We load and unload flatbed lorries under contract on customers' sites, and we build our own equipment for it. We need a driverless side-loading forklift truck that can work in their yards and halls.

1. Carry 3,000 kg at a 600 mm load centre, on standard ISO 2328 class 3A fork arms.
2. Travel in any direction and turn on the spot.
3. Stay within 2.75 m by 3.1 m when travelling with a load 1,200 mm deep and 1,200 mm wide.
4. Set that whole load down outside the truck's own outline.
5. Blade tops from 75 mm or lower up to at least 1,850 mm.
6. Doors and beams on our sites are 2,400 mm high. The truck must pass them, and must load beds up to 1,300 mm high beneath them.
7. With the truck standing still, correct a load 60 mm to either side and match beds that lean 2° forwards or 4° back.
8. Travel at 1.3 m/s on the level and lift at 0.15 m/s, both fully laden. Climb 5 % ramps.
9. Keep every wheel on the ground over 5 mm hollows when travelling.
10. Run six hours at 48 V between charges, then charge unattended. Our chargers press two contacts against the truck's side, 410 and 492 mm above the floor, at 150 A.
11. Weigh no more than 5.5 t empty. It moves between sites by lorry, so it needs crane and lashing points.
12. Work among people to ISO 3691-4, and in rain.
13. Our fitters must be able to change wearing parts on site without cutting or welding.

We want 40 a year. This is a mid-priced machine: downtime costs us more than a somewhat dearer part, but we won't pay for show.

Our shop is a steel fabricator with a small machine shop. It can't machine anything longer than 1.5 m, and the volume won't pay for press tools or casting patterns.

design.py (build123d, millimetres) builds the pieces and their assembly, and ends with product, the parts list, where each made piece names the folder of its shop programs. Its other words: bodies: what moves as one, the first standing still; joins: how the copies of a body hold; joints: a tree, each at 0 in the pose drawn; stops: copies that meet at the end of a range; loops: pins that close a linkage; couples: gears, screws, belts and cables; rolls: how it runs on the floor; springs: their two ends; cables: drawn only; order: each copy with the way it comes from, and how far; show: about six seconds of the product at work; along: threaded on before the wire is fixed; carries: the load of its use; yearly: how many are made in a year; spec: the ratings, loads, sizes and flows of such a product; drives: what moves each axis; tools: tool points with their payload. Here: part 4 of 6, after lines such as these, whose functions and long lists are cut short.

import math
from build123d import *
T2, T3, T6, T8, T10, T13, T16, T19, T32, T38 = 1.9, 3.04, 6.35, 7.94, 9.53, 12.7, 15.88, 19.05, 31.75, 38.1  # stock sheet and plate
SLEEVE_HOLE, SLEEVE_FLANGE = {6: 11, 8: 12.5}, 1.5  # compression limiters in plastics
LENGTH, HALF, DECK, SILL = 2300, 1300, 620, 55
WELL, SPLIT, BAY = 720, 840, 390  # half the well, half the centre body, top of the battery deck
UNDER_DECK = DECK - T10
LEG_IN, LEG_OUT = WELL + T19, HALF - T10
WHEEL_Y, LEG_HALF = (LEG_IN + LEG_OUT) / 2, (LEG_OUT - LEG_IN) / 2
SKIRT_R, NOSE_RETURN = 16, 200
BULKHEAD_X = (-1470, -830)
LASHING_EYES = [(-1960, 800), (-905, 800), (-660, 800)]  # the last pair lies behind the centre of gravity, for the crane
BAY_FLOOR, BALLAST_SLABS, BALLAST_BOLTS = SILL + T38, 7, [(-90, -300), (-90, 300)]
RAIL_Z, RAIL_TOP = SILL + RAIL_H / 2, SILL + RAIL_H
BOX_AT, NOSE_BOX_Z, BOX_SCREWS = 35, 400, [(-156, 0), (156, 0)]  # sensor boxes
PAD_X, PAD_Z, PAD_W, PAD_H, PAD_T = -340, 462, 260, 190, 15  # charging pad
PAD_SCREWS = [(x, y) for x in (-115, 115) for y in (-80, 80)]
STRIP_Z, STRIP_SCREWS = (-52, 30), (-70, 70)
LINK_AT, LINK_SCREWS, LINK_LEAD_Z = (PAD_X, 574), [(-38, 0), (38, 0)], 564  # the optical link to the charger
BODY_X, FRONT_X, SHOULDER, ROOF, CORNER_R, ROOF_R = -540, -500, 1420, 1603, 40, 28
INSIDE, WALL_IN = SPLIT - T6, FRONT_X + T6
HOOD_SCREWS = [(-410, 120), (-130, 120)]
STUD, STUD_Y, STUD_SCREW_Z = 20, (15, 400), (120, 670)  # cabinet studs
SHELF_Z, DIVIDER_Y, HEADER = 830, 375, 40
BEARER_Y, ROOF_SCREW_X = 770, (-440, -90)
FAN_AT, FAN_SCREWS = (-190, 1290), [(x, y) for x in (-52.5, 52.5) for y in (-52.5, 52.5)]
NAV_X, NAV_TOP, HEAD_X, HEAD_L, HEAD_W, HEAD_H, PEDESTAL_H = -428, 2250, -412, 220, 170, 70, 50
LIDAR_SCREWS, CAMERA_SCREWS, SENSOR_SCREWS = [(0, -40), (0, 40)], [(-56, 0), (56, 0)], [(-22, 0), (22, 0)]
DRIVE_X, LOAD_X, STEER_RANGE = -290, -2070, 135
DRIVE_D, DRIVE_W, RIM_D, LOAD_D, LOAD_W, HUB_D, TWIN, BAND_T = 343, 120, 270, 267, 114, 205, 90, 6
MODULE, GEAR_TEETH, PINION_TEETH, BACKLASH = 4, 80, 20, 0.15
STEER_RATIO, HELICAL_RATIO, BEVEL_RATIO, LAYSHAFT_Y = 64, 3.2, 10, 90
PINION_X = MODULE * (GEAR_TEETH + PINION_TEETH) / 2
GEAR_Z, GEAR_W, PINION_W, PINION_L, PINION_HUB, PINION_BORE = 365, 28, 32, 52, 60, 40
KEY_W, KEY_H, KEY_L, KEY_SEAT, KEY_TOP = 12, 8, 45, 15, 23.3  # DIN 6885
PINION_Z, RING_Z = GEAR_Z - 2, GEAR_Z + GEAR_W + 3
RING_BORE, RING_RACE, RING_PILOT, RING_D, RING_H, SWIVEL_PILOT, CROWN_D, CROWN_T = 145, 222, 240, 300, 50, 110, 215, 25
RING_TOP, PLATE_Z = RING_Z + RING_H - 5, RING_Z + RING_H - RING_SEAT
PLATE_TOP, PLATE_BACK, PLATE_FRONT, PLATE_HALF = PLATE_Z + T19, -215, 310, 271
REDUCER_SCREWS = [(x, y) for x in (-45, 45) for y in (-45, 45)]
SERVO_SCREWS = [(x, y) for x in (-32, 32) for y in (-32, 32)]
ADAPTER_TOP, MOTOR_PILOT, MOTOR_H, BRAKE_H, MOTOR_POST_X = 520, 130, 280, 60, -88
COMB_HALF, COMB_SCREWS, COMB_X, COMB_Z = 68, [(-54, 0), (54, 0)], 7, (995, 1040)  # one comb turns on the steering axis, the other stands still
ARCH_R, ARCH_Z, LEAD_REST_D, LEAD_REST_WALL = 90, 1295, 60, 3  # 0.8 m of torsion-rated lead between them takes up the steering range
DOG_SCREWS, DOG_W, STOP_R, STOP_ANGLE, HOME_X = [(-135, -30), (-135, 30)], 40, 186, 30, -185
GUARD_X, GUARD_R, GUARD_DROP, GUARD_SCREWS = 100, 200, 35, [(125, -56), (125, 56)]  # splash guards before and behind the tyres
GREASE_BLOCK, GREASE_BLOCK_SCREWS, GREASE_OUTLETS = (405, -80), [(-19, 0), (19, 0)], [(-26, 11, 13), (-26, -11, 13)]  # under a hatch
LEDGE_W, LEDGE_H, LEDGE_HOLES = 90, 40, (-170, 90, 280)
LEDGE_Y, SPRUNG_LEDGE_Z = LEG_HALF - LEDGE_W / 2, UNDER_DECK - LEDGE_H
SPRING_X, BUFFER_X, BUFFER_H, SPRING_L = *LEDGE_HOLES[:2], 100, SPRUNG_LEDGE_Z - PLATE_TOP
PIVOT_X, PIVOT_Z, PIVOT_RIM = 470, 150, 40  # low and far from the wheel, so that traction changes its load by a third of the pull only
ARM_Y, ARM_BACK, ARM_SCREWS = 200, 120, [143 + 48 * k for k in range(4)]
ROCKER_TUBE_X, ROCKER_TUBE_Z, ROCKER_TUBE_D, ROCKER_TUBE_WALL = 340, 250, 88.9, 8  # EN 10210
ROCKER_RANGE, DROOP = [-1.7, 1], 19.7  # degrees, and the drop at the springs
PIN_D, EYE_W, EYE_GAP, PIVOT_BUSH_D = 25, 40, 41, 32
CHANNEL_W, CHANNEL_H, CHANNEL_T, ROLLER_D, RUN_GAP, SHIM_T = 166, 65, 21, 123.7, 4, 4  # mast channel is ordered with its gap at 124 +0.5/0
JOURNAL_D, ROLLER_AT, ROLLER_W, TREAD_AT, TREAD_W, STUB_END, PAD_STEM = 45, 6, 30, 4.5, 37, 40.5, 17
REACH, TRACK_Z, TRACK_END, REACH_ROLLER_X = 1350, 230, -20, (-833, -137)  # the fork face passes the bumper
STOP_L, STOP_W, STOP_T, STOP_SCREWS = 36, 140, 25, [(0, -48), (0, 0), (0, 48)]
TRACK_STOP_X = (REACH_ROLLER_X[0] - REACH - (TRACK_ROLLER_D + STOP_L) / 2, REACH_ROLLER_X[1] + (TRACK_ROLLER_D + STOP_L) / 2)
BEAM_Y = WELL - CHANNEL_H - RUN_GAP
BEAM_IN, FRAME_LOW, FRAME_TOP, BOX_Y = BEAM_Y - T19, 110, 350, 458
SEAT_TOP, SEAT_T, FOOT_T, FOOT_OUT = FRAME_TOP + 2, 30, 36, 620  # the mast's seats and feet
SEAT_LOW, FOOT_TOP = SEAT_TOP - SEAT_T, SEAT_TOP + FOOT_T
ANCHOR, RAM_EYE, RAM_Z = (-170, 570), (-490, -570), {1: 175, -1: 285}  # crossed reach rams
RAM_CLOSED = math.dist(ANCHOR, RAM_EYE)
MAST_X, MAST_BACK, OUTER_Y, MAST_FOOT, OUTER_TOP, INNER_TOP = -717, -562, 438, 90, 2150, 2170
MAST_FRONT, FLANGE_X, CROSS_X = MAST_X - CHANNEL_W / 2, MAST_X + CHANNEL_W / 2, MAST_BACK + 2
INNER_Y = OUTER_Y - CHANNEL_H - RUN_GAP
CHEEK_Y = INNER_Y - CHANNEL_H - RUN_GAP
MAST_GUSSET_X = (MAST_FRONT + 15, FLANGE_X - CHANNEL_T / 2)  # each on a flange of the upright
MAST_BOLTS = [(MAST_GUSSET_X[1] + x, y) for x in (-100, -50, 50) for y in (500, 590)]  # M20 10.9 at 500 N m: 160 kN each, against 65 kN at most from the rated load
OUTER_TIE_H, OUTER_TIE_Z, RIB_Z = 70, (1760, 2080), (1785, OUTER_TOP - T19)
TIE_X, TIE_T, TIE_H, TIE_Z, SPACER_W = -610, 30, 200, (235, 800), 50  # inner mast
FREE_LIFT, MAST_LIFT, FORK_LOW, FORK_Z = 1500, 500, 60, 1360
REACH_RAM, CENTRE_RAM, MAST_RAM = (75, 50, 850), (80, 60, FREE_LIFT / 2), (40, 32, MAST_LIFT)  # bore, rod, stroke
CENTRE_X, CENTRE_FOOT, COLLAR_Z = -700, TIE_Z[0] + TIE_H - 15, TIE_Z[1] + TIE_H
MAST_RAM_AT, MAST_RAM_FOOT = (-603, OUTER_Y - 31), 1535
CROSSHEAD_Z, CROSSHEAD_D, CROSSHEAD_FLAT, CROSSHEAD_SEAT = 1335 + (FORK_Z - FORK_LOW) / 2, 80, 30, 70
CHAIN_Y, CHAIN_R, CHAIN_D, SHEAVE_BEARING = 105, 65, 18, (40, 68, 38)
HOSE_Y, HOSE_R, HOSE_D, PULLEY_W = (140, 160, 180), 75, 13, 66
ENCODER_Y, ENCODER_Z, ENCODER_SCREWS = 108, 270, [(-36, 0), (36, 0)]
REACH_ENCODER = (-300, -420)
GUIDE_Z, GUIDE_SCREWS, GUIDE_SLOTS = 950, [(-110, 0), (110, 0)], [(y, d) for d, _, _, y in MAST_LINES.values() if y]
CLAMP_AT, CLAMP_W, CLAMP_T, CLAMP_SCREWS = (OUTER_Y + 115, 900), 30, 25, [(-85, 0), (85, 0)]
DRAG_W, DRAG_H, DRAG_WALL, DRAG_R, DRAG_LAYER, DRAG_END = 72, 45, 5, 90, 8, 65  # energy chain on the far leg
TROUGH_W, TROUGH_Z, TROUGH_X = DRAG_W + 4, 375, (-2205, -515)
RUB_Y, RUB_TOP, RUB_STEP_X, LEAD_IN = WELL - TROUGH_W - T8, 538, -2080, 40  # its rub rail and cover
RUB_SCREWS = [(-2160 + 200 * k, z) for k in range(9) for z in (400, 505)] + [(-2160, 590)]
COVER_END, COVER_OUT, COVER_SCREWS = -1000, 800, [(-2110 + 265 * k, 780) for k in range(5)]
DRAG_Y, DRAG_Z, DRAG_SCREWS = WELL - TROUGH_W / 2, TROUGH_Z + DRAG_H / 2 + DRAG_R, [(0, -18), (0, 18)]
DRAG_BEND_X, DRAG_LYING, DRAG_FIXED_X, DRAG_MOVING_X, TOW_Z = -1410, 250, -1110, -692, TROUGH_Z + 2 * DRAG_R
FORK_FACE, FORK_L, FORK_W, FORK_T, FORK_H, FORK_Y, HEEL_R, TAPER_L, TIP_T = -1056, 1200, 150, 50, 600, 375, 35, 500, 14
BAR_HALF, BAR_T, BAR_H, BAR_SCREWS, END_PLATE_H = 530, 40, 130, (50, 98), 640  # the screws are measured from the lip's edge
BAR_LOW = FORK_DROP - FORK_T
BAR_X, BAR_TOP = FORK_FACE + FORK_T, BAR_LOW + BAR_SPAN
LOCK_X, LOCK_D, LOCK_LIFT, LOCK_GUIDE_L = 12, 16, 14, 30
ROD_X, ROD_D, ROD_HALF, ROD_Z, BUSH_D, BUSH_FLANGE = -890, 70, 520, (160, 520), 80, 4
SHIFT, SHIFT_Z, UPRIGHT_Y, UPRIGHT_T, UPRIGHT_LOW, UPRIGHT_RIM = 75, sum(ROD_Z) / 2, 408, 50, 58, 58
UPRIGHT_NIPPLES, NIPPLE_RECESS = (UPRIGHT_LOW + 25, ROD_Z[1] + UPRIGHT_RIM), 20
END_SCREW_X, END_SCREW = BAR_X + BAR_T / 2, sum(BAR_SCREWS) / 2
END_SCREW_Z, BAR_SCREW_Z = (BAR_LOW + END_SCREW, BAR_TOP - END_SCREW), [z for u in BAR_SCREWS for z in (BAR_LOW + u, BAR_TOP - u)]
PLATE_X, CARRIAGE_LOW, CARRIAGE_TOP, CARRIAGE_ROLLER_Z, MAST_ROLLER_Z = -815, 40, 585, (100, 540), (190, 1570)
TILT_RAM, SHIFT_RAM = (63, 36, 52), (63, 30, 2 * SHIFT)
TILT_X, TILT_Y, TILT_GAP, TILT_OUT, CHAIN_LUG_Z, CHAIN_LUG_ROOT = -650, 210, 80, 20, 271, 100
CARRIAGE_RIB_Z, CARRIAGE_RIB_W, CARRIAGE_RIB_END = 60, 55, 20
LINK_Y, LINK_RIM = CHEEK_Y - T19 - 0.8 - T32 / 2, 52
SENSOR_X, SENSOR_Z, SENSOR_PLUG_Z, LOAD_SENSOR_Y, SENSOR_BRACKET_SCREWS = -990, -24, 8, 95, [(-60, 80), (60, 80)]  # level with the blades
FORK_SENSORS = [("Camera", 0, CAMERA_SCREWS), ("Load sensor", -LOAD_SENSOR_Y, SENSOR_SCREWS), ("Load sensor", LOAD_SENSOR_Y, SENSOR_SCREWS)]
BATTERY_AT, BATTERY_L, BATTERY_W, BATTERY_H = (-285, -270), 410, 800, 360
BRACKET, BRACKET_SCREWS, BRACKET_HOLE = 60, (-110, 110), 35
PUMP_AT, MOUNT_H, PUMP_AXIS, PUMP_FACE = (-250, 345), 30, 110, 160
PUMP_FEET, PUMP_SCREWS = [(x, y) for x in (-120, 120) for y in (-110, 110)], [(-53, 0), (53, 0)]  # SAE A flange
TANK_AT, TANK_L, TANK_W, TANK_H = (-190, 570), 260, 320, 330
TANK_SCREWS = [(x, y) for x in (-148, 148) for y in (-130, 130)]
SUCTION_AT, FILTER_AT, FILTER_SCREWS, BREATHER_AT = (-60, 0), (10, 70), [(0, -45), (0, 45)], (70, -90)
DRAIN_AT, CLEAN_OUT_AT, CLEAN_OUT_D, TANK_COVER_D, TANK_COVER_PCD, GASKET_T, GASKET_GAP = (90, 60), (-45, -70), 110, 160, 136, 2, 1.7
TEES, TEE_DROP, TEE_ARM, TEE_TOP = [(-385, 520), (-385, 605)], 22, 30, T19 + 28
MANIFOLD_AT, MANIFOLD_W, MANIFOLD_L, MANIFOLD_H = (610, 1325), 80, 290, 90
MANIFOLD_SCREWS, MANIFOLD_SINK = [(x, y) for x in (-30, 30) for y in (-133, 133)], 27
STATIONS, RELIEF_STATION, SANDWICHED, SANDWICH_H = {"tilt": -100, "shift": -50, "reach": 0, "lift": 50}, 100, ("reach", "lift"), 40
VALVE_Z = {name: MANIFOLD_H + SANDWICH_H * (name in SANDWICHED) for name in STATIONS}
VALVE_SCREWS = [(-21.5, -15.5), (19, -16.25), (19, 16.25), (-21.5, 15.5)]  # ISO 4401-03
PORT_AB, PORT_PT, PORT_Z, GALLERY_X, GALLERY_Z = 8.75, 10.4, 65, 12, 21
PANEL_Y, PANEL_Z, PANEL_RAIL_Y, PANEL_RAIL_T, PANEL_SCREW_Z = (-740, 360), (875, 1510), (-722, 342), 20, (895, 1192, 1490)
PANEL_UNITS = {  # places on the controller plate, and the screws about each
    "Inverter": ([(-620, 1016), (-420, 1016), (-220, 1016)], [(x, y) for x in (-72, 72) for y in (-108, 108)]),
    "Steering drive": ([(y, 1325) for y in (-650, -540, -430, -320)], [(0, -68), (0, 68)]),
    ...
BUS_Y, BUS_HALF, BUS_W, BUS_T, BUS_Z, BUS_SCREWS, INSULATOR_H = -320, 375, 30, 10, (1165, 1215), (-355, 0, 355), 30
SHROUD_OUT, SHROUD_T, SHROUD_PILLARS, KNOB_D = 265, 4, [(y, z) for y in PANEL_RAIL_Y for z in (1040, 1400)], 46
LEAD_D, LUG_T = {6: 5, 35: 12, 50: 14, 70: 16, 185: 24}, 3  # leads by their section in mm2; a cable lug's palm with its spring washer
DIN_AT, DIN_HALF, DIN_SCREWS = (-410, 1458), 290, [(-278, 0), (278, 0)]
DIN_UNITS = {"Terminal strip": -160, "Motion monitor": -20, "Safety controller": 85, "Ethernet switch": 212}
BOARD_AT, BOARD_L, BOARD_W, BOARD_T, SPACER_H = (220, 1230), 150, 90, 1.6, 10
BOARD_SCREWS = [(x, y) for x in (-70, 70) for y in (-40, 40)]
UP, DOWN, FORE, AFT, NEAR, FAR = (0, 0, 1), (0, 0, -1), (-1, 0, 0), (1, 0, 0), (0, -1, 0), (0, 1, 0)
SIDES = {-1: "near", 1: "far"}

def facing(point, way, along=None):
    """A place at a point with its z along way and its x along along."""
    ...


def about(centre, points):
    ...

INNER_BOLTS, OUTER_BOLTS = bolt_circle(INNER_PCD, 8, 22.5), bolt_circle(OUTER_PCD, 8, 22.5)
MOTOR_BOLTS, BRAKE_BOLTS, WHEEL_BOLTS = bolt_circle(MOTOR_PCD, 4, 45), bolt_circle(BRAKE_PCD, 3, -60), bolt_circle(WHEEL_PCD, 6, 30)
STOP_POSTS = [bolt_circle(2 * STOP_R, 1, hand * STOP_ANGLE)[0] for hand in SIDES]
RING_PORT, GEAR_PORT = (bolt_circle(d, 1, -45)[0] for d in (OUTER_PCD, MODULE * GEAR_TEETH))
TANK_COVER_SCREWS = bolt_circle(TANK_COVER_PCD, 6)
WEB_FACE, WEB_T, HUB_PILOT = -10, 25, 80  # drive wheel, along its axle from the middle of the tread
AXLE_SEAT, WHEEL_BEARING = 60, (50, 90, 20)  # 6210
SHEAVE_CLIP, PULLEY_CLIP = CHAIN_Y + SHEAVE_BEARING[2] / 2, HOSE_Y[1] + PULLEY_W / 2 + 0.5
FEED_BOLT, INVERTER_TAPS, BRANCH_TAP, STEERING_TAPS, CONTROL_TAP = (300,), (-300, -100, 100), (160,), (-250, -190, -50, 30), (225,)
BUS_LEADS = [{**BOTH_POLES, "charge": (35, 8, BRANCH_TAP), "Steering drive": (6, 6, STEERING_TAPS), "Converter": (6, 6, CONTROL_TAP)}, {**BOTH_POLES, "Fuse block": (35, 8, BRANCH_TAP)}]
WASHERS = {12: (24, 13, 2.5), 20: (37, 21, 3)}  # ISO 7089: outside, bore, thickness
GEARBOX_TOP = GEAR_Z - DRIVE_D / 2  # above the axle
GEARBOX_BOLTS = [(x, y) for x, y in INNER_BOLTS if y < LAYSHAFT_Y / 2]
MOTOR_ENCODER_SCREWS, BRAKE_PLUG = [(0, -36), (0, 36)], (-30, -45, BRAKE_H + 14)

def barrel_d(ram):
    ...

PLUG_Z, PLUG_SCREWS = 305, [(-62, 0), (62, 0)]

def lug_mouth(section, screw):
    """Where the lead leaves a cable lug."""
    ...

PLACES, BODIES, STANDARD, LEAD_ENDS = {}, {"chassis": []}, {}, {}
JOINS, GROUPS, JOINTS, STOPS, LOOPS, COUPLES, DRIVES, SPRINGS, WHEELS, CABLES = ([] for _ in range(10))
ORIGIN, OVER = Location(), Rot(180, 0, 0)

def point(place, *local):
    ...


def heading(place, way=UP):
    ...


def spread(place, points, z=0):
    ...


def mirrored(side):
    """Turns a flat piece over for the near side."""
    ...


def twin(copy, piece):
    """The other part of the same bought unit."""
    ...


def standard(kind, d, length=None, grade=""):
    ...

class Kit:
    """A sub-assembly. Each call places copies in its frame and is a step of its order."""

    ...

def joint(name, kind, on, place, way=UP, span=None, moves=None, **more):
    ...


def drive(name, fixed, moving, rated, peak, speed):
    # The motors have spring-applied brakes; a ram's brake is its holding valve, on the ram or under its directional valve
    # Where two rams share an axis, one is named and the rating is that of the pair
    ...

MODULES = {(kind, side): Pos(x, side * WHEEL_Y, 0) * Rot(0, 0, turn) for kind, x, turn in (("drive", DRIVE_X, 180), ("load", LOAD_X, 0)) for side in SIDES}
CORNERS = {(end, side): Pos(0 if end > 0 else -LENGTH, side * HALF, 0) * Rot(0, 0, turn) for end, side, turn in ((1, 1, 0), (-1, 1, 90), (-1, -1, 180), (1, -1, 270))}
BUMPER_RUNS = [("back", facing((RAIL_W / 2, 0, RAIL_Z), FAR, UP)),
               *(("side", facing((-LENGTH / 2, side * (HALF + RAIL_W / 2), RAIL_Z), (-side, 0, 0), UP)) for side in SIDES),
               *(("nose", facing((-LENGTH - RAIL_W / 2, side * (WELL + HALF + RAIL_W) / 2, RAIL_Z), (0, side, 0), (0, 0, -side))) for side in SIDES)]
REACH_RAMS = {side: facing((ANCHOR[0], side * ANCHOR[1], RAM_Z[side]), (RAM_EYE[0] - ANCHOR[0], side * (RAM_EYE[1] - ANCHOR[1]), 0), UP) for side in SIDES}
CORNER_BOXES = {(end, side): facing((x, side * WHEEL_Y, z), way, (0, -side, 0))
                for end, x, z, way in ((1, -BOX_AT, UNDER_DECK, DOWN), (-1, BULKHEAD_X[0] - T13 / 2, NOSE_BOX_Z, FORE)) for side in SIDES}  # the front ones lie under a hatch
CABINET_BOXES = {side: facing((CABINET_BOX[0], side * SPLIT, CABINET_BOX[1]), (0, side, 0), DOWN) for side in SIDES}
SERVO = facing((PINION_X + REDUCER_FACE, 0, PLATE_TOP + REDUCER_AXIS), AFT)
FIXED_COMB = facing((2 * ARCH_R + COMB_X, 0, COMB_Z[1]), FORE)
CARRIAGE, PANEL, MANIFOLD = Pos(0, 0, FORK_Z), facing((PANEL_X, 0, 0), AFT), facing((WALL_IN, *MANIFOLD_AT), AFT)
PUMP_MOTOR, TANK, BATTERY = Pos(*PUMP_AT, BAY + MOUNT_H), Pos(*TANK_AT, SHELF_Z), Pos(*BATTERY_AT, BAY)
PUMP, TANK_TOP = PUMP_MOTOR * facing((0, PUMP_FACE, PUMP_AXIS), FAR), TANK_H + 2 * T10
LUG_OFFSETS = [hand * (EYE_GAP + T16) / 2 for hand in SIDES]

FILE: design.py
def weld_leg(side):
    kit, out, inward = Kit(f"{SIDES[side]} leg"), (0, side, 0), (0, -side, 0)
    wall = kit.put("Leg wall", Pos(0, side * (WELL + T19 / 2), 0))
    kit.put("Track", facing((-LENGTH, side * WELL, TRACK_Z), AFT, (0, 0, side)), way=inward, weld=wall)
    floor = kit.put("Leg floor", Pos(sum(BULKHEAD_X) / 2, side * WHEEL_Y, SILL), way=out, weld=wall)
    bulkheads = kit.put("Bulkhead", *(Pos(x, side * WHEEL_Y, 0) for x in BULKHEAD_X), travel=600, weld=wall + floor)
    kit.put("Rocker lug", *(MODULES["drive", side] * facing((PIVOT_X, hand * ARM_Y + y, PIVOT_Z), FAR) for hand in SIDES for y in LUG_OFFSETS), way=AFT, weld=bulkheads[1:])
    if side > 0:
        kit.put("Rub rail", way=inward, weld=wall + kit.put("Chain trough", Pos(0, 0, TROUGH_Z), way=inward, weld=wall))
    ledges = {hand: [Pos(0, hand * side * LEDGE_Y, z) * MODULES[kind, side] for kind, z in (("drive", SPRUNG_LEDGE_Z), ("load", PLATE_TOP))] for hand in SIDES}
    inner = kit.put("Ledge", *ledges[-1], travel=200, weld=wall)
    plate = kit.put(f"{SIDES[side].title()} skirt", Pos(0, side * HALF, 0), way=out, travel=500, weld=floor + bulkheads)
    outer = kit.put("Ledge", *ledges[1], travel=200, weld=plate)
    nose = kit.put("Nose plate", Pos(-LENGTH, side * (LEG_IN + HALF - NOSE_RETURN) / 2, SILL), way=FORE, weld=wall + plate)
    lid = Kit(f"{SIDES[side]} deck")
    deck = lid.put("Far deck" if side > 0 else "Deck", Pos(0, 0, DECK - T10 / 2) * mirrored(side))
    bosses = lid.put("Eye boss", *(Pos(x, side * y, UNDER_DECK) * Rot(0, 0, 90 - 90 * side) for x, y in LASHING_EYES), way=DOWN, weld=deck)
    kit.take(lid, UP, 150)
    JOINS.extend([*deck, other, "weld"] for other in wall + plate + nose + [inner[0], outer[0]])
    JOINS.extend([other, *wall, "weld"] for other in bosses)
    return kit, wall, plate, deck, nose


def weld_chassis(kit):
    back = kit.put("Back plate")
    kit.put("Anchor lug", *(Pos(ANCHOR[0], side * ANCHOR[1], RAM_Z[side] + z) for side in SIDES for z in LUG_OFFSETS), way=FORE, weld=back)
    floor = kit.put("Bay floor", Pos(0, 0, SILL), way=FORE, weld=back)
    bay = kit.put("Battery deck", Pos(0, 0, BAY), weld=back)
    kit.put("Battery guide", *spread(BATTERY, [(0, side * (BATTERY_W / 2 + 12)) for side in SIDES]), weld=bay)
    walls, skirts, decks, noses = [], [], [], []
    for side in SIDES:
        leg, wall, plate, deck, nose = weld_leg(side)
        kit.take(leg, (0, side, 0), 300)
        JOINS.extend([[wall[0], other, "weld"] for other in back + floor + bay] + [[*plate, *back, "weld"]])
        walls, skirts, decks, noses = walls + wall, skirts + plate, decks + deck, noses + nose
    front = kit.put("Front wall", Pos(FRONT_X, 0, 0), travel=300, weld=bay + walls + decks)
    kit.put("Panel rail", *(Pos(WALL_IN, y, 0) for y in PANEL_RAIL_Y), way=AFT, weld=front)
    partitions = [kit.put("Partition", Pos(0, side * (SPLIT - T6 / 2), 0), way=(0, side, 0), travel=500, weld=front + [deck])[0] for side, deck in zip(SIDES, decks)]
    shelf = kit.put("Shelf", Pos(0, 0, SHELF_Z), way=AFT, travel=520, weld=front + partitions)
    kit.put("Divider", Pos(0, DIVIDER_Y, 0), way=AFT, travel=520, weld=front + shelf)
    rear = kit.put("Back wall", way=AFT, weld=back + skirts + shelf + partitions)
    header = kit.put("Header", facing((-T6 - HEADER / 2, 0, ROOF - T13 - HEADER / 2), FAR), way=UP, weld=rear + partitions)
    kit.put("Roof bearer", *(Pos(0, side * BEARER_Y, ROOF) for side in SIDES), weld=front + header)
    bearer = kit.put("Post bearer", Pos(0, 0, ROOF), weld=front + header)
    kit.put("Roof upstand", Pos(NAV_X, 0, ROOF - T13), weld=bearer)
    for side, deck, partition in zip(SIDES, decks, partitions):
        out = (0, side, 0)
        kit.put("Lead arm", facing(point(MODULES["drive", side] * FIXED_COMB), AFT, out), way=out, weld=[partition])
        kit.put("Lead rest", facing((DRIVE_X - ARCH_R, side * SPLIT, ARCH_Z + ARCH_R - COMB_X - LEAD_REST_D / 2), out), weld=[partition])
        places = [Pos(x, side * (SPLIT + y), DECK) * Rot(0, 0, turn) for x, turn in ((-T2 - STUD / 2, 0), (BODY_X + T2 + STUD / 2, 180)) for y in STUD_Y]
        studs = kit.put("Cabinet stud", *places, travel=1000, weld=[deck])
        rim = kit.put("Cabinet rim", Pos(0, side * SPLIT, SHOULDER - T6 / 2) * mirrored(side), way=UP, travel=200, weld=studs + [partition])
        kit.put("Hood pillar", *(Pos(x, side * (SPLIT + y), SHOULDER) for x, y in HOOD_SCREWS), travel=200, weld=rim)
    rails = [kit.put(f"{kind.title()} rail", place, way=heading(place, FAR), weld=[base])[0] for (kind, place), base in zip(BUMPER_RUNS, back + skirts + noses)]
    for (end, side), corner in CORNERS.items():
        k = side > 0
        kit.put("Scanner shelf", corner * Pos(0, 0, RAIL_TOP), way=(end, 0, 0), weld=[skirts[k], rails[1 + k], rails[0 if end > 0 else 3 + k]])

def fit_steering(kit, name):
    """Slewing ring, gear, pinion, reducer and servo motor on a module plate."""
    swivel, pinion, rotor = (f"{name} {part}" for part in ("steering", "pinion", "steering rotor"))
    reducer = Pos(PINION_X, 0, PLATE_TOP)
    keyed = Pos(PINION_X, 0, 0) * Rot(0, 0, 180 / PINION_TEETH)
    kit.put("Slewing outer ring", Pos(0, 0, RING_Z), way=DOWN, unit={"Slewing inner ring": swivel})
    kit.screw(12, 40, spread(ORIGIN, OUTER_BOLTS, PLATE_TOP))
    kit.put("Steering reducer", reducer, unit={"Reducer output": pinion, "Reducer input": rotor})
    PLACES["Reducer output"][-1], PLACES["Reducer input"][-1] = kit.frame * keyed * Pos(0, 0, PLATE_TOP), kit.frame * SERVO
    kit.screw(8, 25, spread(reducer, REDUCER_SCREWS, 12))
    motor = kit.put("Steering motor", SERVO, unit={"Steering rotor": rotor})[0]
    JOINS.append([twin(motor, "Steering rotor"), twin(motor, "Reducer input"), "press"])  # the reducer's own clamping hub grips the shaft
    kit.screw(6, 20, spread(SERVO, SERVO_SCREWS, 10))
    kit.put("Pinion key", keyed * Pos(KEY_SEAT, 0, PINION_Z + 4), way=heading(keyed, AFT), body=pinion)
    small = kit.put("Steering pinion", keyed * Pos(0, 0, PINION_Z), way=DOWN, body=pinion)
    kit.put("Pinion retainer", keyed * Pos(0, 0, PINION_Z) * OVER, body=pinion)
    kit.screw(8, 20, [keyed * Pos(0, 0, PINION_Z - T6) * OVER], body=pinion)
    gear = kit.put("Steering gear", Pos(0, 0, GEAR_Z), way=DOWN, body=swivel)
    kit.put("Steering dog", Pos(0, 0, GEAR_Z), way=DOWN, body=swivel)
    kit.screw(10, 25, spread(OVER, DOG_SCREWS, T13 - GEAR_Z), body=swivel)
    kit.put("Stop post", *spread(ORIGIN, STOP_POSTS, PLATE_Z), way=DOWN)
    kit.screw(16, 110, spread(OVER, STOP_POSTS, T13 - GEAR_Z))
    kit.put("Home switch", Pos(HOME_X, 0, PLATE_TOP))
    greaser = Pos(*GREASE_BLOCK, PLATE_TOP)
    kit.put("Ring elbow", Pos(*RING_PORT, PLATE_TOP))
    kit.put("Gear nozzle", Pos(*GEAR_PORT, PLATE_TOP))
    kit.put("Grease block", greaser)
    kit.screw(5, 12, spread(greaser, GREASE_BLOCK_SCREWS, 4))
    kit.put("Grease nipple", *(greaser * Pos(0, y, 24) for _, y, _ in GREASE_OUTLETS), travel=20)
    ratio = -GEAR_TEETH / PINION_TEETH
    joint(swivel, "hinge", kit.body, kit.frame * Pos(0, 0, RING_Z + RING_H / 2), span=[-STEER_RANGE, STEER_RANGE])
    joint(pinion, "hinge", kit.body, kit.frame * reducer)
    joint(rotor, "hinge", kit.body, kit.frame * SERVO)
    COUPLES.append({"follows": pinion, "drive": swivel, "ratio": ratio, "between": small + gear})
    COUPLES.append({"follows": rotor, "drive": pinion, "ratio": STEER_RATIO, "between": [twin(motor, "Reducer input"), twin(motor, "Reducer output")], "unit": True})
    drive(swivel, motor, "Steering rotor", 690, 1400, 60)  # 3.2 N m x 256 x 0.85
    return swivel


def fit_splash_guards(kit, swivel):
    guards = [Pos(0, 0, GEAR_Z - GUARD_DROP) * Rot(0, 0, turn) for turn in (0, 180)]
    seats = [place for guard in guards for place in spread(guard * OVER, GUARD_SCREWS)]
    kit.put("Guard spacer", *(seat * Pos(0, 0, -GUARD_DROP) for seat in seats), travel=350, body=swivel)
    for guard in guards:
        kit.put("Splash guard", guard, way=heading(guard, AFT), travel=30, body=swivel)
    kit.screw(8, 12, [seat * Pos(0, 0, T3) for seat in seats], "Button screw", swivel)


def fit_load_module(truck, side):
    name = f"{SIDES[side]} load"
    kit = Kit(f"{name} module", MODULES["load", side])
    kit.put("Load plate", Pos(0, 0, PLATE_Z))
    swivel = fit_steering(kit, name)
    fork = Kit(f"{name} swivel", kit.frame, swivel)
    web = fork.put("Swivel web", Pos(0, 0, LOAD_D / 2))
    fork.put("Swivel crown", Pos(0, 0, GEAR_Z), weld=web)
    fork.put("Load axle", facing((0, 0, LOAD_D / 2), FAR), press=web)
    kit.take(fork, DOWN, 150)
    kit.screw(12, 100, spread(ORIGIN, INNER_BOLTS, RING_TOP), body=swivel)
    fit_splash_guards(kit, swivel)
    for hand, tag in ((-side, "inner"), (side, "outer")):
        wheel = Kit(f"{name} {tag} wheel", kit.frame * facing((0, hand * TWIN, LOAD_D / 2), (0, hand, 0)), f"{name} {tag} wheel")
        hub = wheel.put("Load hub")
        WHEELS.append([wheel.body, twin(*wheel.put("Load tyre band", unit={"Load tyre": wheel.body}, press=hub), "Load tyre")])
        seat = Pos(0, 0, LOAD_W / 2 - WHEEL_BEARING[2])
        wheel.put("Wheel bearing outer", OVER * seat, unit={"Wheel bearing inner": swivel}, press=hub)
        wheel.put("Bearing spacer", body=swivel)
        wheel.put("Wheel bearing outer", seat, unit={"Wheel bearing inner": swivel}, press=hub)
        kit.take(wheel, (0, hand, 0), 250)
        kit.put("Axle locknut", facing((0, hand * (TWIN + LOAD_W / 2), LOAD_D / 2), (0, hand, 0)), travel=200, body=swivel)
        joint(wheel.body, "hinge", swivel, wheel.frame)
    truck.take(kit, DOWN, 650)
    truck.screw(16, 45, spread(kit.frame * OVER, [(x, hand * LEDGE_Y) for x in LEDGE_HOLES for hand in SIDES], -PLATE_Z))


def fit_drive_module(truck, side):
    name = f"{SIDES[side]} drive"
    rocker, wheel, layshaft, rotor = (f"{name} {part}" for part in ("rocker", "wheel", "layshaft", "rotor"))
    kit = Kit(f"{name} module", MODULES["drive", side], rocker)
    plate = kit.put("Rocker plate", Pos(0, 0, PLATE_Z))
    yoke = Kit(f"{name} arms", kit.frame, rocker)
    tube = yoke.put("Rocker tube", facing((ROCKER_TUBE_X, T38 / 2 - ARM_Y, ROCKER_TUBE_Z), FAR))
    arms = {hand: yoke.put("Rocker arm", Pos(0, hand * ARM_Y, 0), way=(0, hand, 0), weld=tube) for hand in SIDES}
    for hand, arm in arms.items():
        yoke.put("Pivot bush", facing((PIVOT_X, hand * ARM_Y, PIVOT_Z), FAR), way=(0, hand, 0), press=arm)
        yoke.put("Grease nipple", Pos(PIVOT_X, hand * ARM_Y, PIVOT_Z + PIVOT_RIM), travel=20)
    kit.take(yoke, DOWN, 100)
    kit.screw(16, 45, [Pos(x, hand * ARM_Y, PLATE_TOP) for hand in SIDES for x in ARM_SCREWS])
    swivel = fit_steering(kit, name)
    axle, upright, flange = facing((0, 0, DRIVE_D / 2), FAR), Pos(0, LAYSHAFT_Y, DRIVE_D / 2), Pos(0, 0, ADAPTER_TOP)
    gearbox = kit.put("Wheel gearbox", Pos(0, 0, DRIVE_D / 2), way=DOWN, travel=200, body=swivel, unit={"Gearbox hub": wheel, "Gearbox layshaft": layshaft, "Gearbox input": rotor})[0]
    for part, place in (("hub", axle), ("layshaft", upright), ("input", flange)):
        PLACES[f"Gearbox {part}"][-1] = kit.frame * place
    kit.put("Motor adapter", Pos(0, 0, RING_TOP), body=swivel)
    kit.screw(12, 150, spread(flange, GEARBOX_BOLTS, -20), body=swivel)
    fit_splash_guards(kit, swivel)
    rim = Kit(wheel, kit.frame * axle, wheel)
    WHEELS.append([wheel, twin(*rim.put("Drive tyre band", unit={"Drive tyre": wheel}, press=rim.put("Drive rim")), "Drive tyre")])
    kit.take(rim, NEAR, 350)
    kit.screw(12, 40, spread(axle * OVER, WHEEL_BOLTS, WEB_T - WEB_FACE), body=wheel)
    seats = [(SPRING_X, hand * LEDGE_Y) for hand in SIDES]
    springs = kit.put("Die spring", *spread(ORIGIN, seats, PLATE_TOP), body="chassis")
    kit.put("Spring guide", *spread(ORIGIN, seats, SPRUNG_LEDGE_Z), body="chassis")
    under = kit.frame * OVER
    buffers = truck.put("Bump buffer", *spread(under, [(BUFFER_X, hand * LEDGE_Y) for hand in SIDES], -SPRUNG_LEDGE_Z))
    truck.take(kit, DOWN, 650)
    for hand in SIDES:
        truck.pin("Clevis pin", kit.frame * facing((PIVOT_X, hand * ARM_Y, PIVOT_Z), (0, -hand, 0)), EYE_GAP)
    washers = truck.put("Droop stop", *spread(under, seats, DROOP - PLATE_Z), travel=450)
    truck.screw(16, 180, spread(under, seats, DROOP + T8 - PLATE_Z))  # tightened to 100 N m, for the guides' thin walls
    unit = Kit(f"{name} motor", kit.frame * flange, swivel)
    motor = unit.put("Traction motor", unit={"Traction rotor": rotor})[0]
    unit.put("Traction brake", Pos(0, 0, MOTOR_H), unit={"Brake disc": rotor})
    unit.put("Traction encoder", Pos(0, 0, MOTOR_H + BRAKE_H))
    unit.screw(4, 10, spread(ORIGIN, MOTOR_ENCODER_SCREWS, MOTOR_H + BRAKE_H + 3), "Button screw")
    unit.put("Lead bracket", Pos(0, 0, MOTOR_H + BRAKE_H))
    unit.screw(8, 80, spread(ORIGIN, BRAKE_BOLTS[:2], MOTOR_H + BRAKE_H + T6))
    unit.screw(8, 70, spread(ORIGIN, BRAKE_BOLTS[2:], MOTOR_H + BRAKE_H))
    truck.take(unit, path=[(0, 0, 200), (0, side * 500, 0)])
    truck.screw(10, 30, spread(unit.frame, MOTOR_BOLTS, 15), body=swivel, travel=420)
    truck.comb("Lead comb", kit.frame * FIXED_COMB, COMB_SCREWS)
    truck.comb("Lead comb", kit.frame * facing((COMB_X, 0, COMB_Z[0]), FORE), COMB_SCREWS, swivel)
    joint(rocker, "hinge", "chassis", kit.frame * Pos(PIVOT_X, 0, PIVOT_Z), FAR, ROCKER_RANGE)
    joint(wheel, "hinge", swivel, kit.frame * axle)
    joint(layshaft, "hinge", swivel, kit.frame * upright * Pos(0, 0, GEARBOX_TOP - 40))
    joint(rotor, "hinge", swivel, unit.frame)
    STOPS.extend({"joint": rocker, "at": at, "between": plate + stop[:1]} for at, stop in zip(ROCKER_RANGE, (washers, buffers)))
    SPRINGS.extend({"copy": spring, "from": ["chassis", point(kit.frame, *seat, SPRUNG_LEDGE_Z)], "to": [rocker, point(kit.frame, *seat, PLATE_TOP)]} for spring, seat in zip(springs, seats))
    COUPLES.append({"follows": layshaft, "drive": wheel, "ratio": BEVEL_RATIO, "between": [twin(gearbox, "Gearbox layshaft"), twin(gearbox, "Gearbox hub")], "unit": True})
    COUPLES.append({"follows": rotor, "drive": layshaft, "ratio": -HELICAL_RATIO, "between": [twin(gearbox, "Gearbox input"), twin(gearbox, "Gearbox layshaft")], "unit": True})
    drive(wheel, motor, "Traction rotor", 700, 1500, 500)  # 23 N m x 32 x 0.95


def weld_stubs(kit, piece, side, y, centres):
    """A side plate, its outer face at y, gets its stubs on the bench."""
    out, bench = (0, side, 0), Kit(f"{SIDES[side]} {piece.lower()}", kit.frame, kit.body)
    plate = bench.put(piece, Pos(0, side * (y - T19 / 2), 0))
    stubs = bench.put("Roller stub", *(facing((x, side * y, z), out) for x, z in centres), way=(0, -side, 0), press=plate, weld=plate)
    kit.take(bench, out, 150)
    return plate, stubs


def fit_rollers(kit, stubs, roller="Roller"):
    """A sealed roller, its circlip and a shimmed thrust pad on each welded stub."""
    for stub in stubs:
        piece, _, number = stub.rpartition("-")
        place, name = kit.frame.inverse() * PLACES[piece][int(number) - 1], f"roller {len(PLACES.get('Thrust pad', [])) + 1}"
        kit.put(f"{roller} inner", place * Pos(0, 0, ROLLER_AT), unit={f"{roller} outer": name}, press=[stub])
        kit.put("Circlip 45", place * Pos(0, 0, ROLLER_AT + ROLLER_W + 0.05), travel=20)
        kit.put("Pad shim", place * Pos(0, 0, STUB_END), travel=20)
        kit.put("Thrust pad", place * Pos(0, 0, STUB_END + SHIM_T), press=[stub])
        joint(name, "hinge", kit.body, kit.frame * place * Pos(0, 0, ROLLER_AT + ROLLER_W / 2))


def fit_track_stops(truck, x):
    seats = [facing((x, side * (WELL - CHANNEL_T), TRACK_Z), (0, -side, 0)) for side in SIDES]
    stops = truck.put("Track stop", *seats, travel=45)
    truck.screw(16, 45, [place for seat in seats for place in spread(seat, STOP_SCREWS, STOP_T)])
    return stops


def fit_reach_frame(truck):
    kit, stubs = Kit("reach frame", body="reach frame"), []
    cross = kit.put("Reach cross plate", Pos(CROSS_X, 0, 0))
    kit.put("Reach lug", *(Pos(RAM_EYE[0], side * RAM_EYE[1], RAM_Z[side] + z) * Rot(0, 0, 180) for side in SIDES for z in LUG_OFFSETS), way=AFT, weld=cross)
    for side in SIDES:
        web = kit.put("Seat web", Pos(0, side * (BOX_Y + T19 / 2), 0), travel=300, weld=cross)
        front = kit.put("Seat front", Pos(MAST_FRONT + T19 / 2, side * (BOX_Y + BEAM_IN) / 2, 0) * Rot(0, 0, 90 - 90 * side), travel=300, weld=web)
        beam, pair = weld_stubs(kit, "Reach beam", side, BEAM_Y, [(x, TRACK_Z) for x in REACH_ROLLER_X])
        JOINS.extend([*beam, other, "weld"] for other in cross + front)
        stubs += pair
        kit.put("Mast seat", Pos(0, 0, SEAT_TOP - SEAT_T / 2) * mirrored(side), way=UP, weld=cross + beam + web + front)
    fit_rollers(kit, stubs, "Track roller")
    joint("reach", "slide", "chassis", Pos(MAST_X, 0, TRACK_Z), FORE, [0, REACH], kit.body)
    for side, ram in REACH_RAMS.items():
        swing, stroke = f"{SIDES[side]} reach barrel", f"{SIDES[side]} reach rod"
        kit.put("Reach barrel", ram, way=AFT, travel=350, body=swing, unit={"Reach rod": stroke})
        kit.pin("Clevis pin", Pos(point(ram, 0, 0, RAM_CLOSED)), EYE_GAP)
        joint(swing, "hinge", "chassis", ram, AFT)
        joint(stroke, "slide", swing, ram, span=[-4, REACH_RAM[2] - 4])
        LOOPS.append({"between": [stroke, kit.body], "at": point(ram, 0, 0, RAM_CLOSED), "axis": UP})
    truck.put("Rub strip", way=NEAR)
    truck.screw(5, 10, [facing((x, RUB_Y - T3, z), NEAR) for x, z in RUB_SCREWS], "Countersunk screw")
    back = fit_track_stops(truck, TRACK_STOP_X[1])
    for k in range(BALLAST_SLABS):
        truck.put("Ballast slab", Pos(0, 0, BAY_FLOOR + k * T38), way=FORE, travel=600)
    truck.screw(16, 300, spread(ORIGIN, BALLAST_BOLTS, BAY_FLOOR + BALLAST_SLABS * T38), travel=350)
    truck.put("Bulkhead union", *spread(ORIGIN, TEES, BAY - T19), way=DOWN, travel=80)
    truck.put("Bulkhead nut", *spread(ORIGIN, TEES, BAY), travel=40)
    encoder = Pos(*REACH_ENCODER, BAY_FLOOR) * Rot(0, 0, 90)
    truck.put("Reach encoder", encoder, way=FORE, travel=400)
    truck.screw(5, 12, spread(encoder, ENCODER_SCREWS, 4))
    truck.take(kit, FORE, LENGTH)
    front = fit_track_stops(truck, TRACK_STOP_X[0])
    for ram in REACH_RAMS.values():
        truck.pin("Clevis pin", Pos(ram.position), EYE_GAP, 300)
    STOPS.extend({"joint": "reach", "at": at, "between": [twin(stub, "Track roller outer"), stop[0]]} for at, stub, stop in zip((REACH, 0), stubs, (front, back)))
    drive("reach", "Reach barrel-1", "Reach rod", 18000, 22000, 120)  # both rams at their flattest: they pull 24 kN at 18 MPa, and push 22.7 kN at the 9.5 MPa of their relief


def build_carriage():
    kit = Kit("carriage", CARRIAGE, "carriage")
    plate = kit.put("Carriage plate", Pos(PLATE_X, 0, 0))
    kit.put("Tilt lug", *(facing((TILT_X, side * TILT_Y + hand * (TILT_GAP + T16) / 2, ROD_Z[0]), FAR, FORE) for side in SIDES for hand in SIDES), way=AFT, weld=plate)
    kit.put("Chain lug", *(Pos(0, side * CHAIN_Y, CHAIN_LUG_Z) for side in SIDES), way=AFT, travel=200, weld=plate)
    cheeks, pairs = zip(*(weld_stubs(kit, "Carriage cheek", side, CHEEK_Y, [(MAST_X, z) for z in CARRIAGE_ROLLER_Z]) for side in SIDES))
    JOINS.extend([*cheek, *plate, "weld"] for cheek in cheeks)
    kit.put("Carriage rib", Pos(PLATE_X, 0, CARRIAGE_RIB_Z), way=FORE, travel=200, weld=plate + cheeks[0] + cheeks[1])
    fit_rollers(kit, pairs[0] + pairs[1])
    for side, cheek in zip(SIDES, cheeks):
        kit.put("Rod bush", facing((ROD_X, side * CHEEK_Y, ROD_Z[1]), (0, side, 0)), press=cheek)
        kit.put("Grease nipple", Pos(ROD_X, side * (CHEEK_Y - T19 / 2), CARRIAGE_TOP), travel=20)
        fit_chain_anchor(kit, Pos(CENTRE_X - CHAIN_R, side * CHAIN_Y, CHAIN_LUG_Z + T19))
        kit.put("Tilt barrel", facing((TILT_X, side * TILT_Y, ROD_Z[0]), FORE, UP), travel=330, body="tilt barrels", unit={"Tilt rod": "tilt rods"})
        kit.pin("Tilt pin", facing((TILT_X, side * TILT_Y, ROD_Z[0]), (0, -side, 0)), TILT_GAP)
    return kit


def fit_chain_anchor(kit, place):
    anchor = Kit(f"chain anchor {len(PLACES.get('Chain anchor', [])) + 1}", kit.frame * place, kit.body)
    anchor.put("Chain anchor")
    anchor.put(standard("Nut", 20), way=DOWN, travel=80)
    kit.take(anchor, UP, 60)
    kit.nut(20, [place * OVER * Pos(0, 0, T19)], travel=35)


def build_inner_mast():
    kit, stubs, uprights, spacers = Kit("inner mast", body="inner mast"), [], [], []
    for side in SIDES:
        uprights += kit.put("Inner upright", Pos(MAST_X, side * INNER_Y, MAST_FOOT) * Rot(0, 0, 90 + 90 * side), way=(0, side, 0))
        stubs += kit.put("Mast stub", *(facing((MAST_X, side * INNER_Y, z), (0, side, 0)) for z in MAST_ROLLER_Z), weld=uprights[-1:])
        spacers += kit.put("Tie spacer", *(Pos(TIE_X, side * (INNER_Y - SPACER_W / 2), z) for z in TIE_Z), way=AFT, weld=uprights[-1:])
    lower = kit.put("Lower tie", Pos(TIE_X, 0, TIE_Z[0]), way=AFT, weld=spacers[::2])
    middle = kit.put("Middle tie", Pos(TIE_X, 0, TIE_Z[1]), way=AFT, weld=spacers[1::2])
    kit.put("Ram foot", Pos(CENTRE_X, 0, CENTRE_FOOT), way=FORE, travel=200, weld=lower)
    kit.put("Ram collar", Pos(CENTRE_X, 0, COLLAR_Z), way=FORE, travel=250, weld=middle)
    kit.put("Mast head", Pos(0, 0, INNER_TOP), weld=uprights)
    fit_rollers(kit, stubs)
    kit.put("Centre barrel", Pos(CENTRE_X, 0, CENTRE_FOOT), travel=1800, unit={"Centre rod": "crosshead"})
    kit.screw(10, 20, [facing((CENTRE_X - barrel_d(CENTRE_RAM) / 2 - 20, 0, COLLAR_Z + T19 / 2), FORE)], "Set screw")
    head = Kit("crosshead", Pos(CENTRE_X, 0, CROSSHEAD_Z), "crosshead")
    head.put("Crosshead", facing((0, 0, 0), FAR))
    for side, tag in SIDES.items():
        fit_chain_anchor(kit, Pos(CENTRE_X + CHAIN_R, side * CHAIN_Y, COLLAR_Z + T19))
        shaft = facing((0, 0, 0), (0, side, 0))
        sheave = Kit(f"{tag} sheave", head.frame * shaft * Pos(0, 0, CHAIN_Y), f"{tag} sheave")
        sheave.put("Sheave bearing outer", Pos(0, 0, -SHEAVE_BEARING[2] / 2), unit={"Sheave bearing inner": "crosshead"}, press=sheave.put("Chain sheave"))
        head.take(sheave, (0, side, 0), 150)
        head.put("Circlip 40", shaft * Pos(0, 0, SHEAVE_CLIP + 0.05), travel=90)
        head.put("Hose pulley", shaft * Pos(0, 0, HOSE_Y[1]), body=f"{tag} pulley")
        head.put("Circlip 40", shaft * Pos(0, 0, PULLEY_CLIP + 0.05), travel=20)
        joint(f"{tag} sheave", "hinge", "crosshead", sheave.frame)
        joint(f"{tag} pulley", "hinge", "crosshead", head.frame * shaft * Pos(0, 0, HOSE_Y[1]))
    kit.take(head, UP, 350)
    kit.screw(12, 60, [head.frame * Pos(0, 0, CROSSHEAD_FLAT)], body="crosshead")
    kit.take(build_carriage(), DOWN, 1900)
    for side in SIDES:
        seat = facing((TIE_X, side * ENCODER_Y, ENCODER_Z), FORE, (0, side, 0))
        kit.put("Height encoder", seat, travel=200)
        kit.screw(5, 12, spread(seat, ENCODER_SCREWS, 4))
    return kit


def fit_mast(truck):
    kit, sides, uprights = Kit("mast", body="reach frame"), [], []
    sill = kit.put("Mast sill", Pos(0, 0, MAST_FOOT))
    rams = [Pos(MAST_RAM_AT[0], side * MAST_RAM_AT[1], MAST_RAM_FOOT) for side in SIDES]
    for side, ram in zip(SIDES, rams):
        out = (0, side, 0)
        uprights += kit.put("Outer upright", Pos(MAST_X, side * OUTER_Y, MAST_FOOT) * Rot(0, 0, 90 + 90 * side), weld=sill)
        sides += kit.put("Mast side", Pos(0, side * (OUTER_Y + T10 / 2), 0), way=out, weld=uprights[-1:])
        kit.put("Ram bracket", ram, way=AFT, weld=[uprights[-1], sides[-1]])
        kit.put("Ram steady", ram * Pos(0, 0, MAST_LIFT), way=AFT, weld=[uprights[-1], sides[-1]])
        foot = kit.put("Mast foot", Pos(0, 0, SEAT_TOP + FOOT_T / 2) * mirrored(side), way=out, weld=sides[-1:])
        gussets = kit.put("Mast gusset", *(facing((x, side * (OUTER_Y + T10), FOOT_TOP), UP, out) for x in MAST_GUSSET_X), way=out, travel=200, weld=foot + sides[-1:])
    clamp = facing((MAST_BACK, *CLAMP_AT), AFT)
    kit.put("Tow arm", Pos(DRAG_MOVING_X, DRAG_Y, TOW_Z), way=FAR, weld=sides[1:] + gussets[1:])
    kit.put("Clamp arm", clamp, way=FAR, weld=sides[1:])
    kit.put("Outer tie", *(Pos(MAST_BACK, 0, z) for z in OUTER_TIE_Z), way=AFT, weld=sides)
    kit.put("Mast rib", *(Pos(0, 0, z) for z in RIB_Z), way=AFT, travel=300, weld=sides)
    kit.put("Mast barrel", *(ram * Rot(0, 0, -90 * side) for side, ram in zip(SIDES, rams)), travel=650, unit={"Mast rod": "inner mast"})
    kit.screw(12, 35, [ram * OVER * Pos(0, 0, T19) for ram in rams])
    kit.take(build_inner_mast(), UP, 2100)
    kit.screw(12, 35, [ram * Pos(0, 0, INNER_TOP + T19 - MAST_RAM_FOOT) for ram in rams], body="inner mast")
    kit.comb("Hose guide", facing((TIE_X + TIE_T, 0, GUIDE_Z), AFT), GUIDE_SCREWS, "inner mast")
    kit.comb("Hose clamp", clamp, CLAMP_SCREWS)
    truck.take(kit, UP, 1600)
    seats = [Pos(x, side * y, FOOT_TOP) for x, y in MAST_BOLTS for side in SIDES]
    truck.put("Washer M20", *seats, travel=250, body=kit.body)
    truck.put(standard("Cap screw", 20, 70, "10.9"), *(seat * Pos(0, 0, WASHERS[20][2]) for seat in seats), travel=75, body=kit.body)
    lift = [FORK_LOW - FORK_Z, FORK_LOW + FREE_LIFT - FORK_Z]
    joint("mast lift", "slide", "reach frame", Pos(MAST_X, 0, MAST_ROLLER_Z[1]), UP, [0, MAST_LIFT], "inner mast", after={"lift": lift[1]})
    joint("lift", "slide", "inner mast", Pos(MAST_X, 0, FORK_Z + SHIFT_Z), UP, lift, "carriage")
    joint("crosshead", "slide", "inner mast", Pos(CENTRE_X, 0, COLLAR_Z), UP, [z / 2 for z in lift])
    COUPLES.append({"follows": "crosshead", "drive": "lift", "ratio": 0.5, "cable": True})
    drive("mast lift", "Mast barrel-1", "Mast rod", 42000, 45000, 200)  # two 40 mm bores at 17 and 18 MPa
    drive("lift", "Centre barrel-1", "Centre rod", 40000, 45000, 200)  # half the force of an 80 mm bore at 16 and 18 MPa


def fit_energy_chain(truck):
    bend, fixed, moving = Pos(DRAG_BEND_X, DRAG_Y, DRAG_Z), Pos(DRAG_FIXED_X, DRAG_Y, TROUGH_Z), Pos(DRAG_MOVING_X, DRAG_Y, TOW_Z)
    truck.put("Energy chain bend", bend, travel=300, body="energy chain", unit={"Energy chain fixed end": "chassis", "Energy chain moving end": "reach frame"})
    PLACES["Energy chain fixed end"], PLACES["Energy chain moving end"] = [fixed], [moving]
    truck.screw(5, 10, spread(fixed, DRAG_SCREWS, 3), "Button screw")
    truck.screw(5, 10, spread(moving, DRAG_SCREWS, 3), "Button screw", "reach frame")
    truck.put("Chain cover", Pos(0, 0, DECK))
    truck.screw(8, 20, spread(ORIGIN, COVER_SCREWS, DECK + T10), "Countersunk screw")
    joint("energy chain", "slide", "chassis", bend * Pos(0, 0, -DRAG_R), FORE, [0, REACH / 2], lifts_off=True)
    COUPLES.append({"follows": "energy chain", "drive": "reach", "ratio": 0.5, "cable": True})


def fit_fork_lock(kit, name, top):
    guide = kit.put("Lock guide", top, unit={"Lock pin": name})[0]
    joint(name, "slide", kit.body, kit.frame * top, span=[0, LOCK_LIFT])
    STOPS.extend({"joint": name, "at": at, "between": [twin(guide, "Lock pin"), guide]} for at in (0, LOCK_LIFT))


def fit_forks(truck):
    kit, links = Kit("fork frame", CARRIAGE, "fork frame"), Kit("tilt links", CARRIAGE, "tilt frame")
    links.put("Shift barrel", facing((ROD_X, 0, SHIFT_Z), FAR, UP), unit={"Shift rod": "fork frame"})
    for side in SIDES:
        y = side * LINK_Y
        links.put("Tilt link", Pos(ROD_X, y, SHIFT_Z), way=(0, side, 0))
        links.screw(10, 20, [facing((ROD_X - 44.9 / 2 - 20, y, SHIFT_Z), FORE)], "Set screw")
    kit.take(links, FORE, 200)
    kit.put("Guide rod", *(facing((ROD_X, 0, z), FAR) for z in ROD_Z), travel=2 * ROD_HALF, body="tilt frame")
    kit.screw(12, 110, [facing((ROD_X, side * LINK_Y, z + end * LINK_RIM), (0, 0, end)) for side in SIDES for end, z in zip(SIDES, ROD_Z)], body="tilt frame")
    for side, tag in SIDES.items():
        slide = Kit(f"{tag} slide", CARRIAGE * Pos(ROD_X, side * UPRIGHT_Y, 0), "fork frame")
        upright = slide.put("Slide upright", Pos(0, 0, SHIFT_Z))
        slide.put("Slide bush", *(facing((0, -side * UPRIGHT_T / 2, z), (0, -side, 0)) for z in ROD_Z), press=upright)
        slide.put("Circlip 80", *(facing((0, side * (UPRIGHT_T / 2 + 0.05), z), (0, side, 0)) for z in ROD_Z), travel=20)
        slide.put("Grease nipple", *(facing((0, 0, z), (0, 0, end)) for end, z in zip(SIDES, UPRIGHT_NIPPLES)), travel=20)
        kit.take(slide, (0, side, 0), 200)
        kit.screw(12, 70, [facing((ROD_X, side * (UPRIGHT_Y + UPRIGHT_T / 2), SHIFT_Z), (0, side, 0))])
    bar, sensors = Kit("lower bar", CARRIAGE, "fork frame"), Kit("fork sensors", CARRIAGE, "fork frame")
    bar.put("Lower bar", Pos(BAR_X, 0, BAR_LOW) * OVER)
    bracket = sensors.put("Sensor bracket")
    sensors.put("Cable bush", *(facing((BAR_X + BAR_T + T6, y, SENSOR_PLUG_Z), AFT) for _, y, _ in FORK_SENSORS), travel=20, snap=bracket)
    for piece, y, screws in FORK_SENSORS:
        seat = facing((SENSOR_X, y, SENSOR_Z), UP, FAR)
        sensors.put(piece, seat)
        sensors.screw(5, 12, spread(seat, screws, 4))
    bar.take(sensors, DOWN, 200)
    bar.screw(8, 16, [facing((BAR_X + BAR_T + T6, y, z), AFT) for y, z in SENSOR_BRACKET_SCREWS])
    kit.take(bar, FORE, 150)
    kit.put("Upper bar", Pos(BAR_X, 0, BAR_TOP), way=FORE)
    kit.put(standard("Cap screw", 16, 40, "10.9"), *(facing((BAR_X + 17, side * UPRIGHT_Y, z), FORE) for side in SIDES for z in BAR_SCREW_Z), travel=45)
    for side, tag in SIDES.items():
        kit.put("Fork", Pos(FORK_FACE, side * FORK_Y, 0), way=(0, side, 0), travel=300)
        fit_fork_lock(kit, f"{tag} fork lock", Pos(BAR_X + LOCK_X, side * FORK_Y, FORK_H))
        kit.put("End plate", Pos(0, side * (BAR_HALF + T10 / 2), 0), way=(0, side, 0))
        kit.screw(12, 30, [facing((END_SCREW_X, side * (BAR_HALF + T10), z), (0, side, 0)) for z in END_SCREW_Z])
    truck.steps += kit.steps
    ram = CARRIAGE * Pos(TILT_X, 0, ROD_Z[0])
    joint("tilt", "hinge", "carriage", CARRIAGE * Pos(ROD_X, 0, ROD_Z[1]), FAR, [-3, 5], "tilt frame")
    joint("tilt barrels", "hinge", "carriage", ram, FAR)
    joint("tilt rods", "slide", "tilt barrels", ram, FORE, [-TILT_OUT, TILT_RAM[2] - TILT_OUT])
    joint("side shift", "slide", "tilt frame", CARRIAGE * Pos(ROD_X, 0, SHIFT_Z), FAR, [-SHIFT, SHIFT], "fork frame")  # the controller centres a load before it enters the well
    LOOPS.append({"between": ["tilt rods", "tilt frame"], "at": point(CARRIAGE, ROD_X, 0, ROD_Z[0]), "axis": FAR})
    drive("tilt", "Tilt barrel-1", "Tilt rod", 35000, 40000, 2)  # two 63 mm bores at 16 and 18 MPa on 360 mm
    drive("side shift", "Shift barrel-1", "Shift rod", 38000, 43000, 50)  # a 63/30 annulus at 16 and 18 MPa


def fit_hydraulics(truck):
    valves = Kit("valve block", MANIFOLD)
    valves.put("Manifold")
    for side in SIDES:
        valves.put("Hose fitting", facing((side * GALLERY_X, side * MANIFOLD_L / 2, GALLERY_Z), (0, side, 0)))
        valves.put("Port plug", facing((-side * GALLERY_X, side * MANIFOLD_L / 2, GALLERY_Z), (0, side, 0)))
        for name, y in STATIONS.items():
            valves.put("Port plug" if (name, side) == ("lift", 1) else "Hose fitting", facing((side * MANIFOLD_W / 2, y, PORT_Z), (side, 0, 0)))
    for name, piece in zip(SANDWICHED, ("Reach relief valve", "Lift holding valve")):
        valves.put(piece, Pos(0, STATIONS[name], MANIFOLD_H))
    for name, y in STATIONS.items():
        valves.put("Valve", Pos(0, y, VALVE_Z[name]))
        valves.screw(5, VALVE_Z[name] - MANIFOLD_H + 50, spread(Pos(0, y, VALVE_Z[name]), VALVE_SCREWS, 42))
    valves.put("Unloading valve", Pos(0, RELIEF_STATION, MANIFOLD_H))
    valves.screw(5, 50, spread(Pos(0, RELIEF_STATION, MANIFOLD_H), VALVE_SCREWS, SANDWICH_H))
    truck.take(valves, AFT, 550)
    truck.screw(6, 70, spread(MANIFOLD, MANIFOLD_SCREWS, MANIFOLD_H - MANIFOLD_SINK), travel=110)
    tank, seam = Kit("tank", TANK), Pos(T3 - TANK_L / 2, 0, T10) * Rot(0, 0, -90)
    base = tank.put("Tank base")
    shell = tank.put("Tank shell", seam, weld=base)
    end = tank.put("Tank end", seam, way=FORE, weld=base + shell)
    tank.put("Tank lid", Pos(0, 0, TANK_TOP - T10), weld=shell + end)
    hand_hole = Pos(*CLEAN_OUT_AT, TANK_TOP)
    tank.put("Tank gasket", hand_hole)
    tank.put("Tank cover", hand_hole * Pos(0, 0, GASKET_GAP))
    tank.screw(6, 16, spread(hand_hole, TANK_COVER_SCREWS, GASKET_GAP + T6))
    tank.put("Return filter", Pos(*FILTER_AT, TANK_TOP), travel=220)
    tank.screw(8, 20, spread(Pos(*FILTER_AT, TANK_TOP), FILTER_SCREWS, 10))
    tank.put("Breather", Pos(*BREATHER_AT, TANK_TOP), travel=200)
    truck.take(tank, path=[(0, 0, 80), (450, 0, 0)])
    truck.screw(6, 16, spread(TANK, TANK_SCREWS, T10), travel=430)
    truck.put("Suction fitting", TANK * Pos(*SUCTION_AT, 0) * OVER, travel=120)
    truck.put("Drain cock", TANK * Pos(*DRAIN_AT, 0) * OVER, travel=30)
    truck.put("Rubber mount", *spread(PUMP_MOTOR, PUMP_FEET, -MOUNT_H), travel=30)
    pump = Kit("pump")
    pump.put("Pump motor", PUMP_MOTOR)
    pump.put("Gear pump", PUMP)
    pump.screw(10, 30, spread(PUMP, PUMP_SCREWS, 12))
    truck.take(pump, AFT, 500)
    truck.screw(10, 20, spread(PUMP_MOTOR, PUMP_FEET, 8), travel=300)


def fit_liners(truck):
    def line(window, wall, plane, z=0):
        for k, place in enumerate(PLACES[wall]):
            truck.put(f"{window.title()} liner", place * Location(plane.offset(z)), travel=25, glue=[f"{wall}-{k + 1}"])

    line("bulkhead", "Bulkhead", Plane.YZ)
    line("loom", "Partition", Plane.XZ)
    line("chain", "Front wall", Plane.YZ, T6 / 2)
    for window in ("loom", "signal"):
        line(window, "Divider", Plane.XZ)
    for window in ("hose", "power"):
        line(window, "Shelf", Plane.XY, -T6 / 2)


def fit_sensor_boxes(truck):
    for seat in [*CORNER_BOXES.values(), *CABINET_BOXES.values()]:
        truck.put("Sensor box", seat)
        truck.screw(5, 12, spread(seat, BOX_SCREWS, 4), travel=120)

def fit_lug(kit, lead, section, screw, place):
    kit.put(f"Cable lug {section}x{screw}", place)
    LEAD_ENDS[lead] = point(kit.frame * place, *lug_mouth(section, screw))


def fit_electrics(truck):
    kit = Kit("controller plate", PANEL)
    kit.put("Controller plate")
    for piece, (places, screws) in PANEL_UNITS.items():
        foot = 8 if piece == "Inverter" else 4
        kit.put(piece, *spread(ORIGIN, places))
        kit.screw(5, foot + 8, spread(ORIGIN, [p for place in places for p in about(place, screws)], foot))
    posts = [(BUS_Y + y, z) for y in BUS_SCREWS for z in BUS_Z]
    kit.put("Bus insulator", *spread(ORIGIN, posts))
    for pole, z in enumerate(BUS_Z):
        bar = Kit(f"bus bar {pole + 1}", PANEL * Pos(BUS_Y, z, INSULATOR_H))
        bar.put("Bus bar")
        for piece, (section, screw, places) in BUS_LEADS[pole].items():
            seats = [Pos(y, 0, BUS_T) for y in places]
            for k, seat in enumerate(seats):
                fit_lug(bar, (piece, k, pole), section, screw, seat)
            bar.screw(screw, 30 if piece == "feed" else 12, [seat * Pos(0, 0, LUG_T) for seat in seats], "Cap screw" if piece == "feed" else "Button screw")
        bar.nut(12, [Pos(y, 0, 0) * OVER for y in FEED_BOLT])
        kit.take(bar, UP, 100)
    kit.screw(8, 20, spread(ORIGIN, posts, INSULATOR_H + BUS_T))
    rail = kit.put("DIN rail", Pos(*DIN_AT, 0))
    kit.screw(5, 8, spread(Pos(*DIN_AT, 0), DIN_SCREWS, 1), "Button screw")
    for piece, y in DIN_UNITS.items():
        kit.put(piece, Pos(*DIN_AT, 0) * Pos(y, 0, 0), snap=rail)
    board = Pos(*BOARD_AT, SPACER_H)
    kit.put("Board spacer", *spread(board, BOARD_SCREWS, -SPACER_H))
    kit.put("Valve board", board)
    kit.screw(3, 6, spread(board, BOARD_SCREWS, BOARD_T))
    truck.take(kit, AFT, 550)
    truck.screw(8, 25, spread(PANEL, [(y, z) for y in PANEL_RAIL_Y for z in PANEL_SCREW_Z]))
    truck.screw(8, 25, spread(PANEL, SHROUD_PILLARS, 16), "Set screw")
    truck.put("Shroud pillar", *spread(PANEL, SHROUD_PILLARS), travel=500)
    truck.put("Shroud", PANEL * Pos(0, 0, SHROUD_OUT), travel=250)
    truck.put("Hood sleeve", *spread(PANEL, SHROUD_PILLARS, SHROUD_OUT + SHROUD_T), travel=250)
    truck.screw(6, 12, spread(PANEL, SHROUD_PILLARS, SHROUD_OUT + SHROUD_T + SLEEVE_FLANGE), "Button screw")
    for side in SIDES:
        seat = facing((FAN_AT[0], side * SPLIT, FAN_AT[1]), (0, side, 0))
        truck.put("Fan", seat, travel=500)
        truck.put("Fan filter", seat * Pos(0, 0, 25), travel=500)
        truck.screw(4, 40, spread(seat, FAN_SCREWS, 35))
    pack, plug = Kit("battery", BATTERY), facing((0, BATTERY_W / 2, PLUG_Z), FAR)
    pack.put("Battery")
    pack.put("Battery plug", plug)
    pack.screw(5, 12, spread(plug, PLUG_SCREWS, 4))
    truck.take(pack, AFT, 550)
    bracket = BATTERY * facing((BATTERY_L / 2, 0, 0), NEAR)
    truck.put("Battery bracket", bracket, way=AFT)
    truck.screw(10, 20, [bracket * place for z in BRACKET_SCREWS for place in (facing((6, BRACKET_HOLE, z / 2), AFT), facing((BRACKET_HOLE, 6, z), FAR))])
    pad = Kit("charging pad", facing((PAD_X, -HALF, PAD_Z), NEAR))
    pad.put("Charging pad")
    pad.put("Charging strip", *(Pos(0, z, PAD_T) for z in STRIP_Z))
    pad.screw(8, 30, [Pos(x, z, PAD_T + T8) for x in STRIP_SCREWS for z in STRIP_Z], "Countersunk screw")
    pad.nut(8, [Pos(x, z, 0) * OVER for x in STRIP_SCREWS for z in STRIP_Z])
    for pole, z in enumerate(STRIP_Z):  # each lug is bolted straight onto the copper
        seat = facing((0, z, PAD_T), DOWN, AFT)
        pad.screw(8, 20, [Pos(0, z, PAD_T + T8)], "Countersunk screw")
        fit_lug(pad, ("Charging strip", 0, pole), 35, 8, seat)
        pad.nut(8, [seat * Pos(0, 0, LUG_T)])
    truck.take(pad, NEAR, 100)
    truck.put("Pad sleeve", *spread(pad.frame, PAD_SCREWS, PAD_T))
    truck.screw(8, 25, spread(pad.frame, PAD_SCREWS, PAD_T + SLEEVE_FLANGE), "Button screw")
    link = facing((LINK_AT[0], -HALF, LINK_AT[1]), NEAR)
    truck.put("Docking link", link)
    truck.screw(5, 12, spread(link, LINK_SCREWS, 4))


def fit_lidar(kit, place):
    kit.put("Lidar", place)
    kit.screw(5, 12, spread(place, LIDAR_SCREWS, 6))
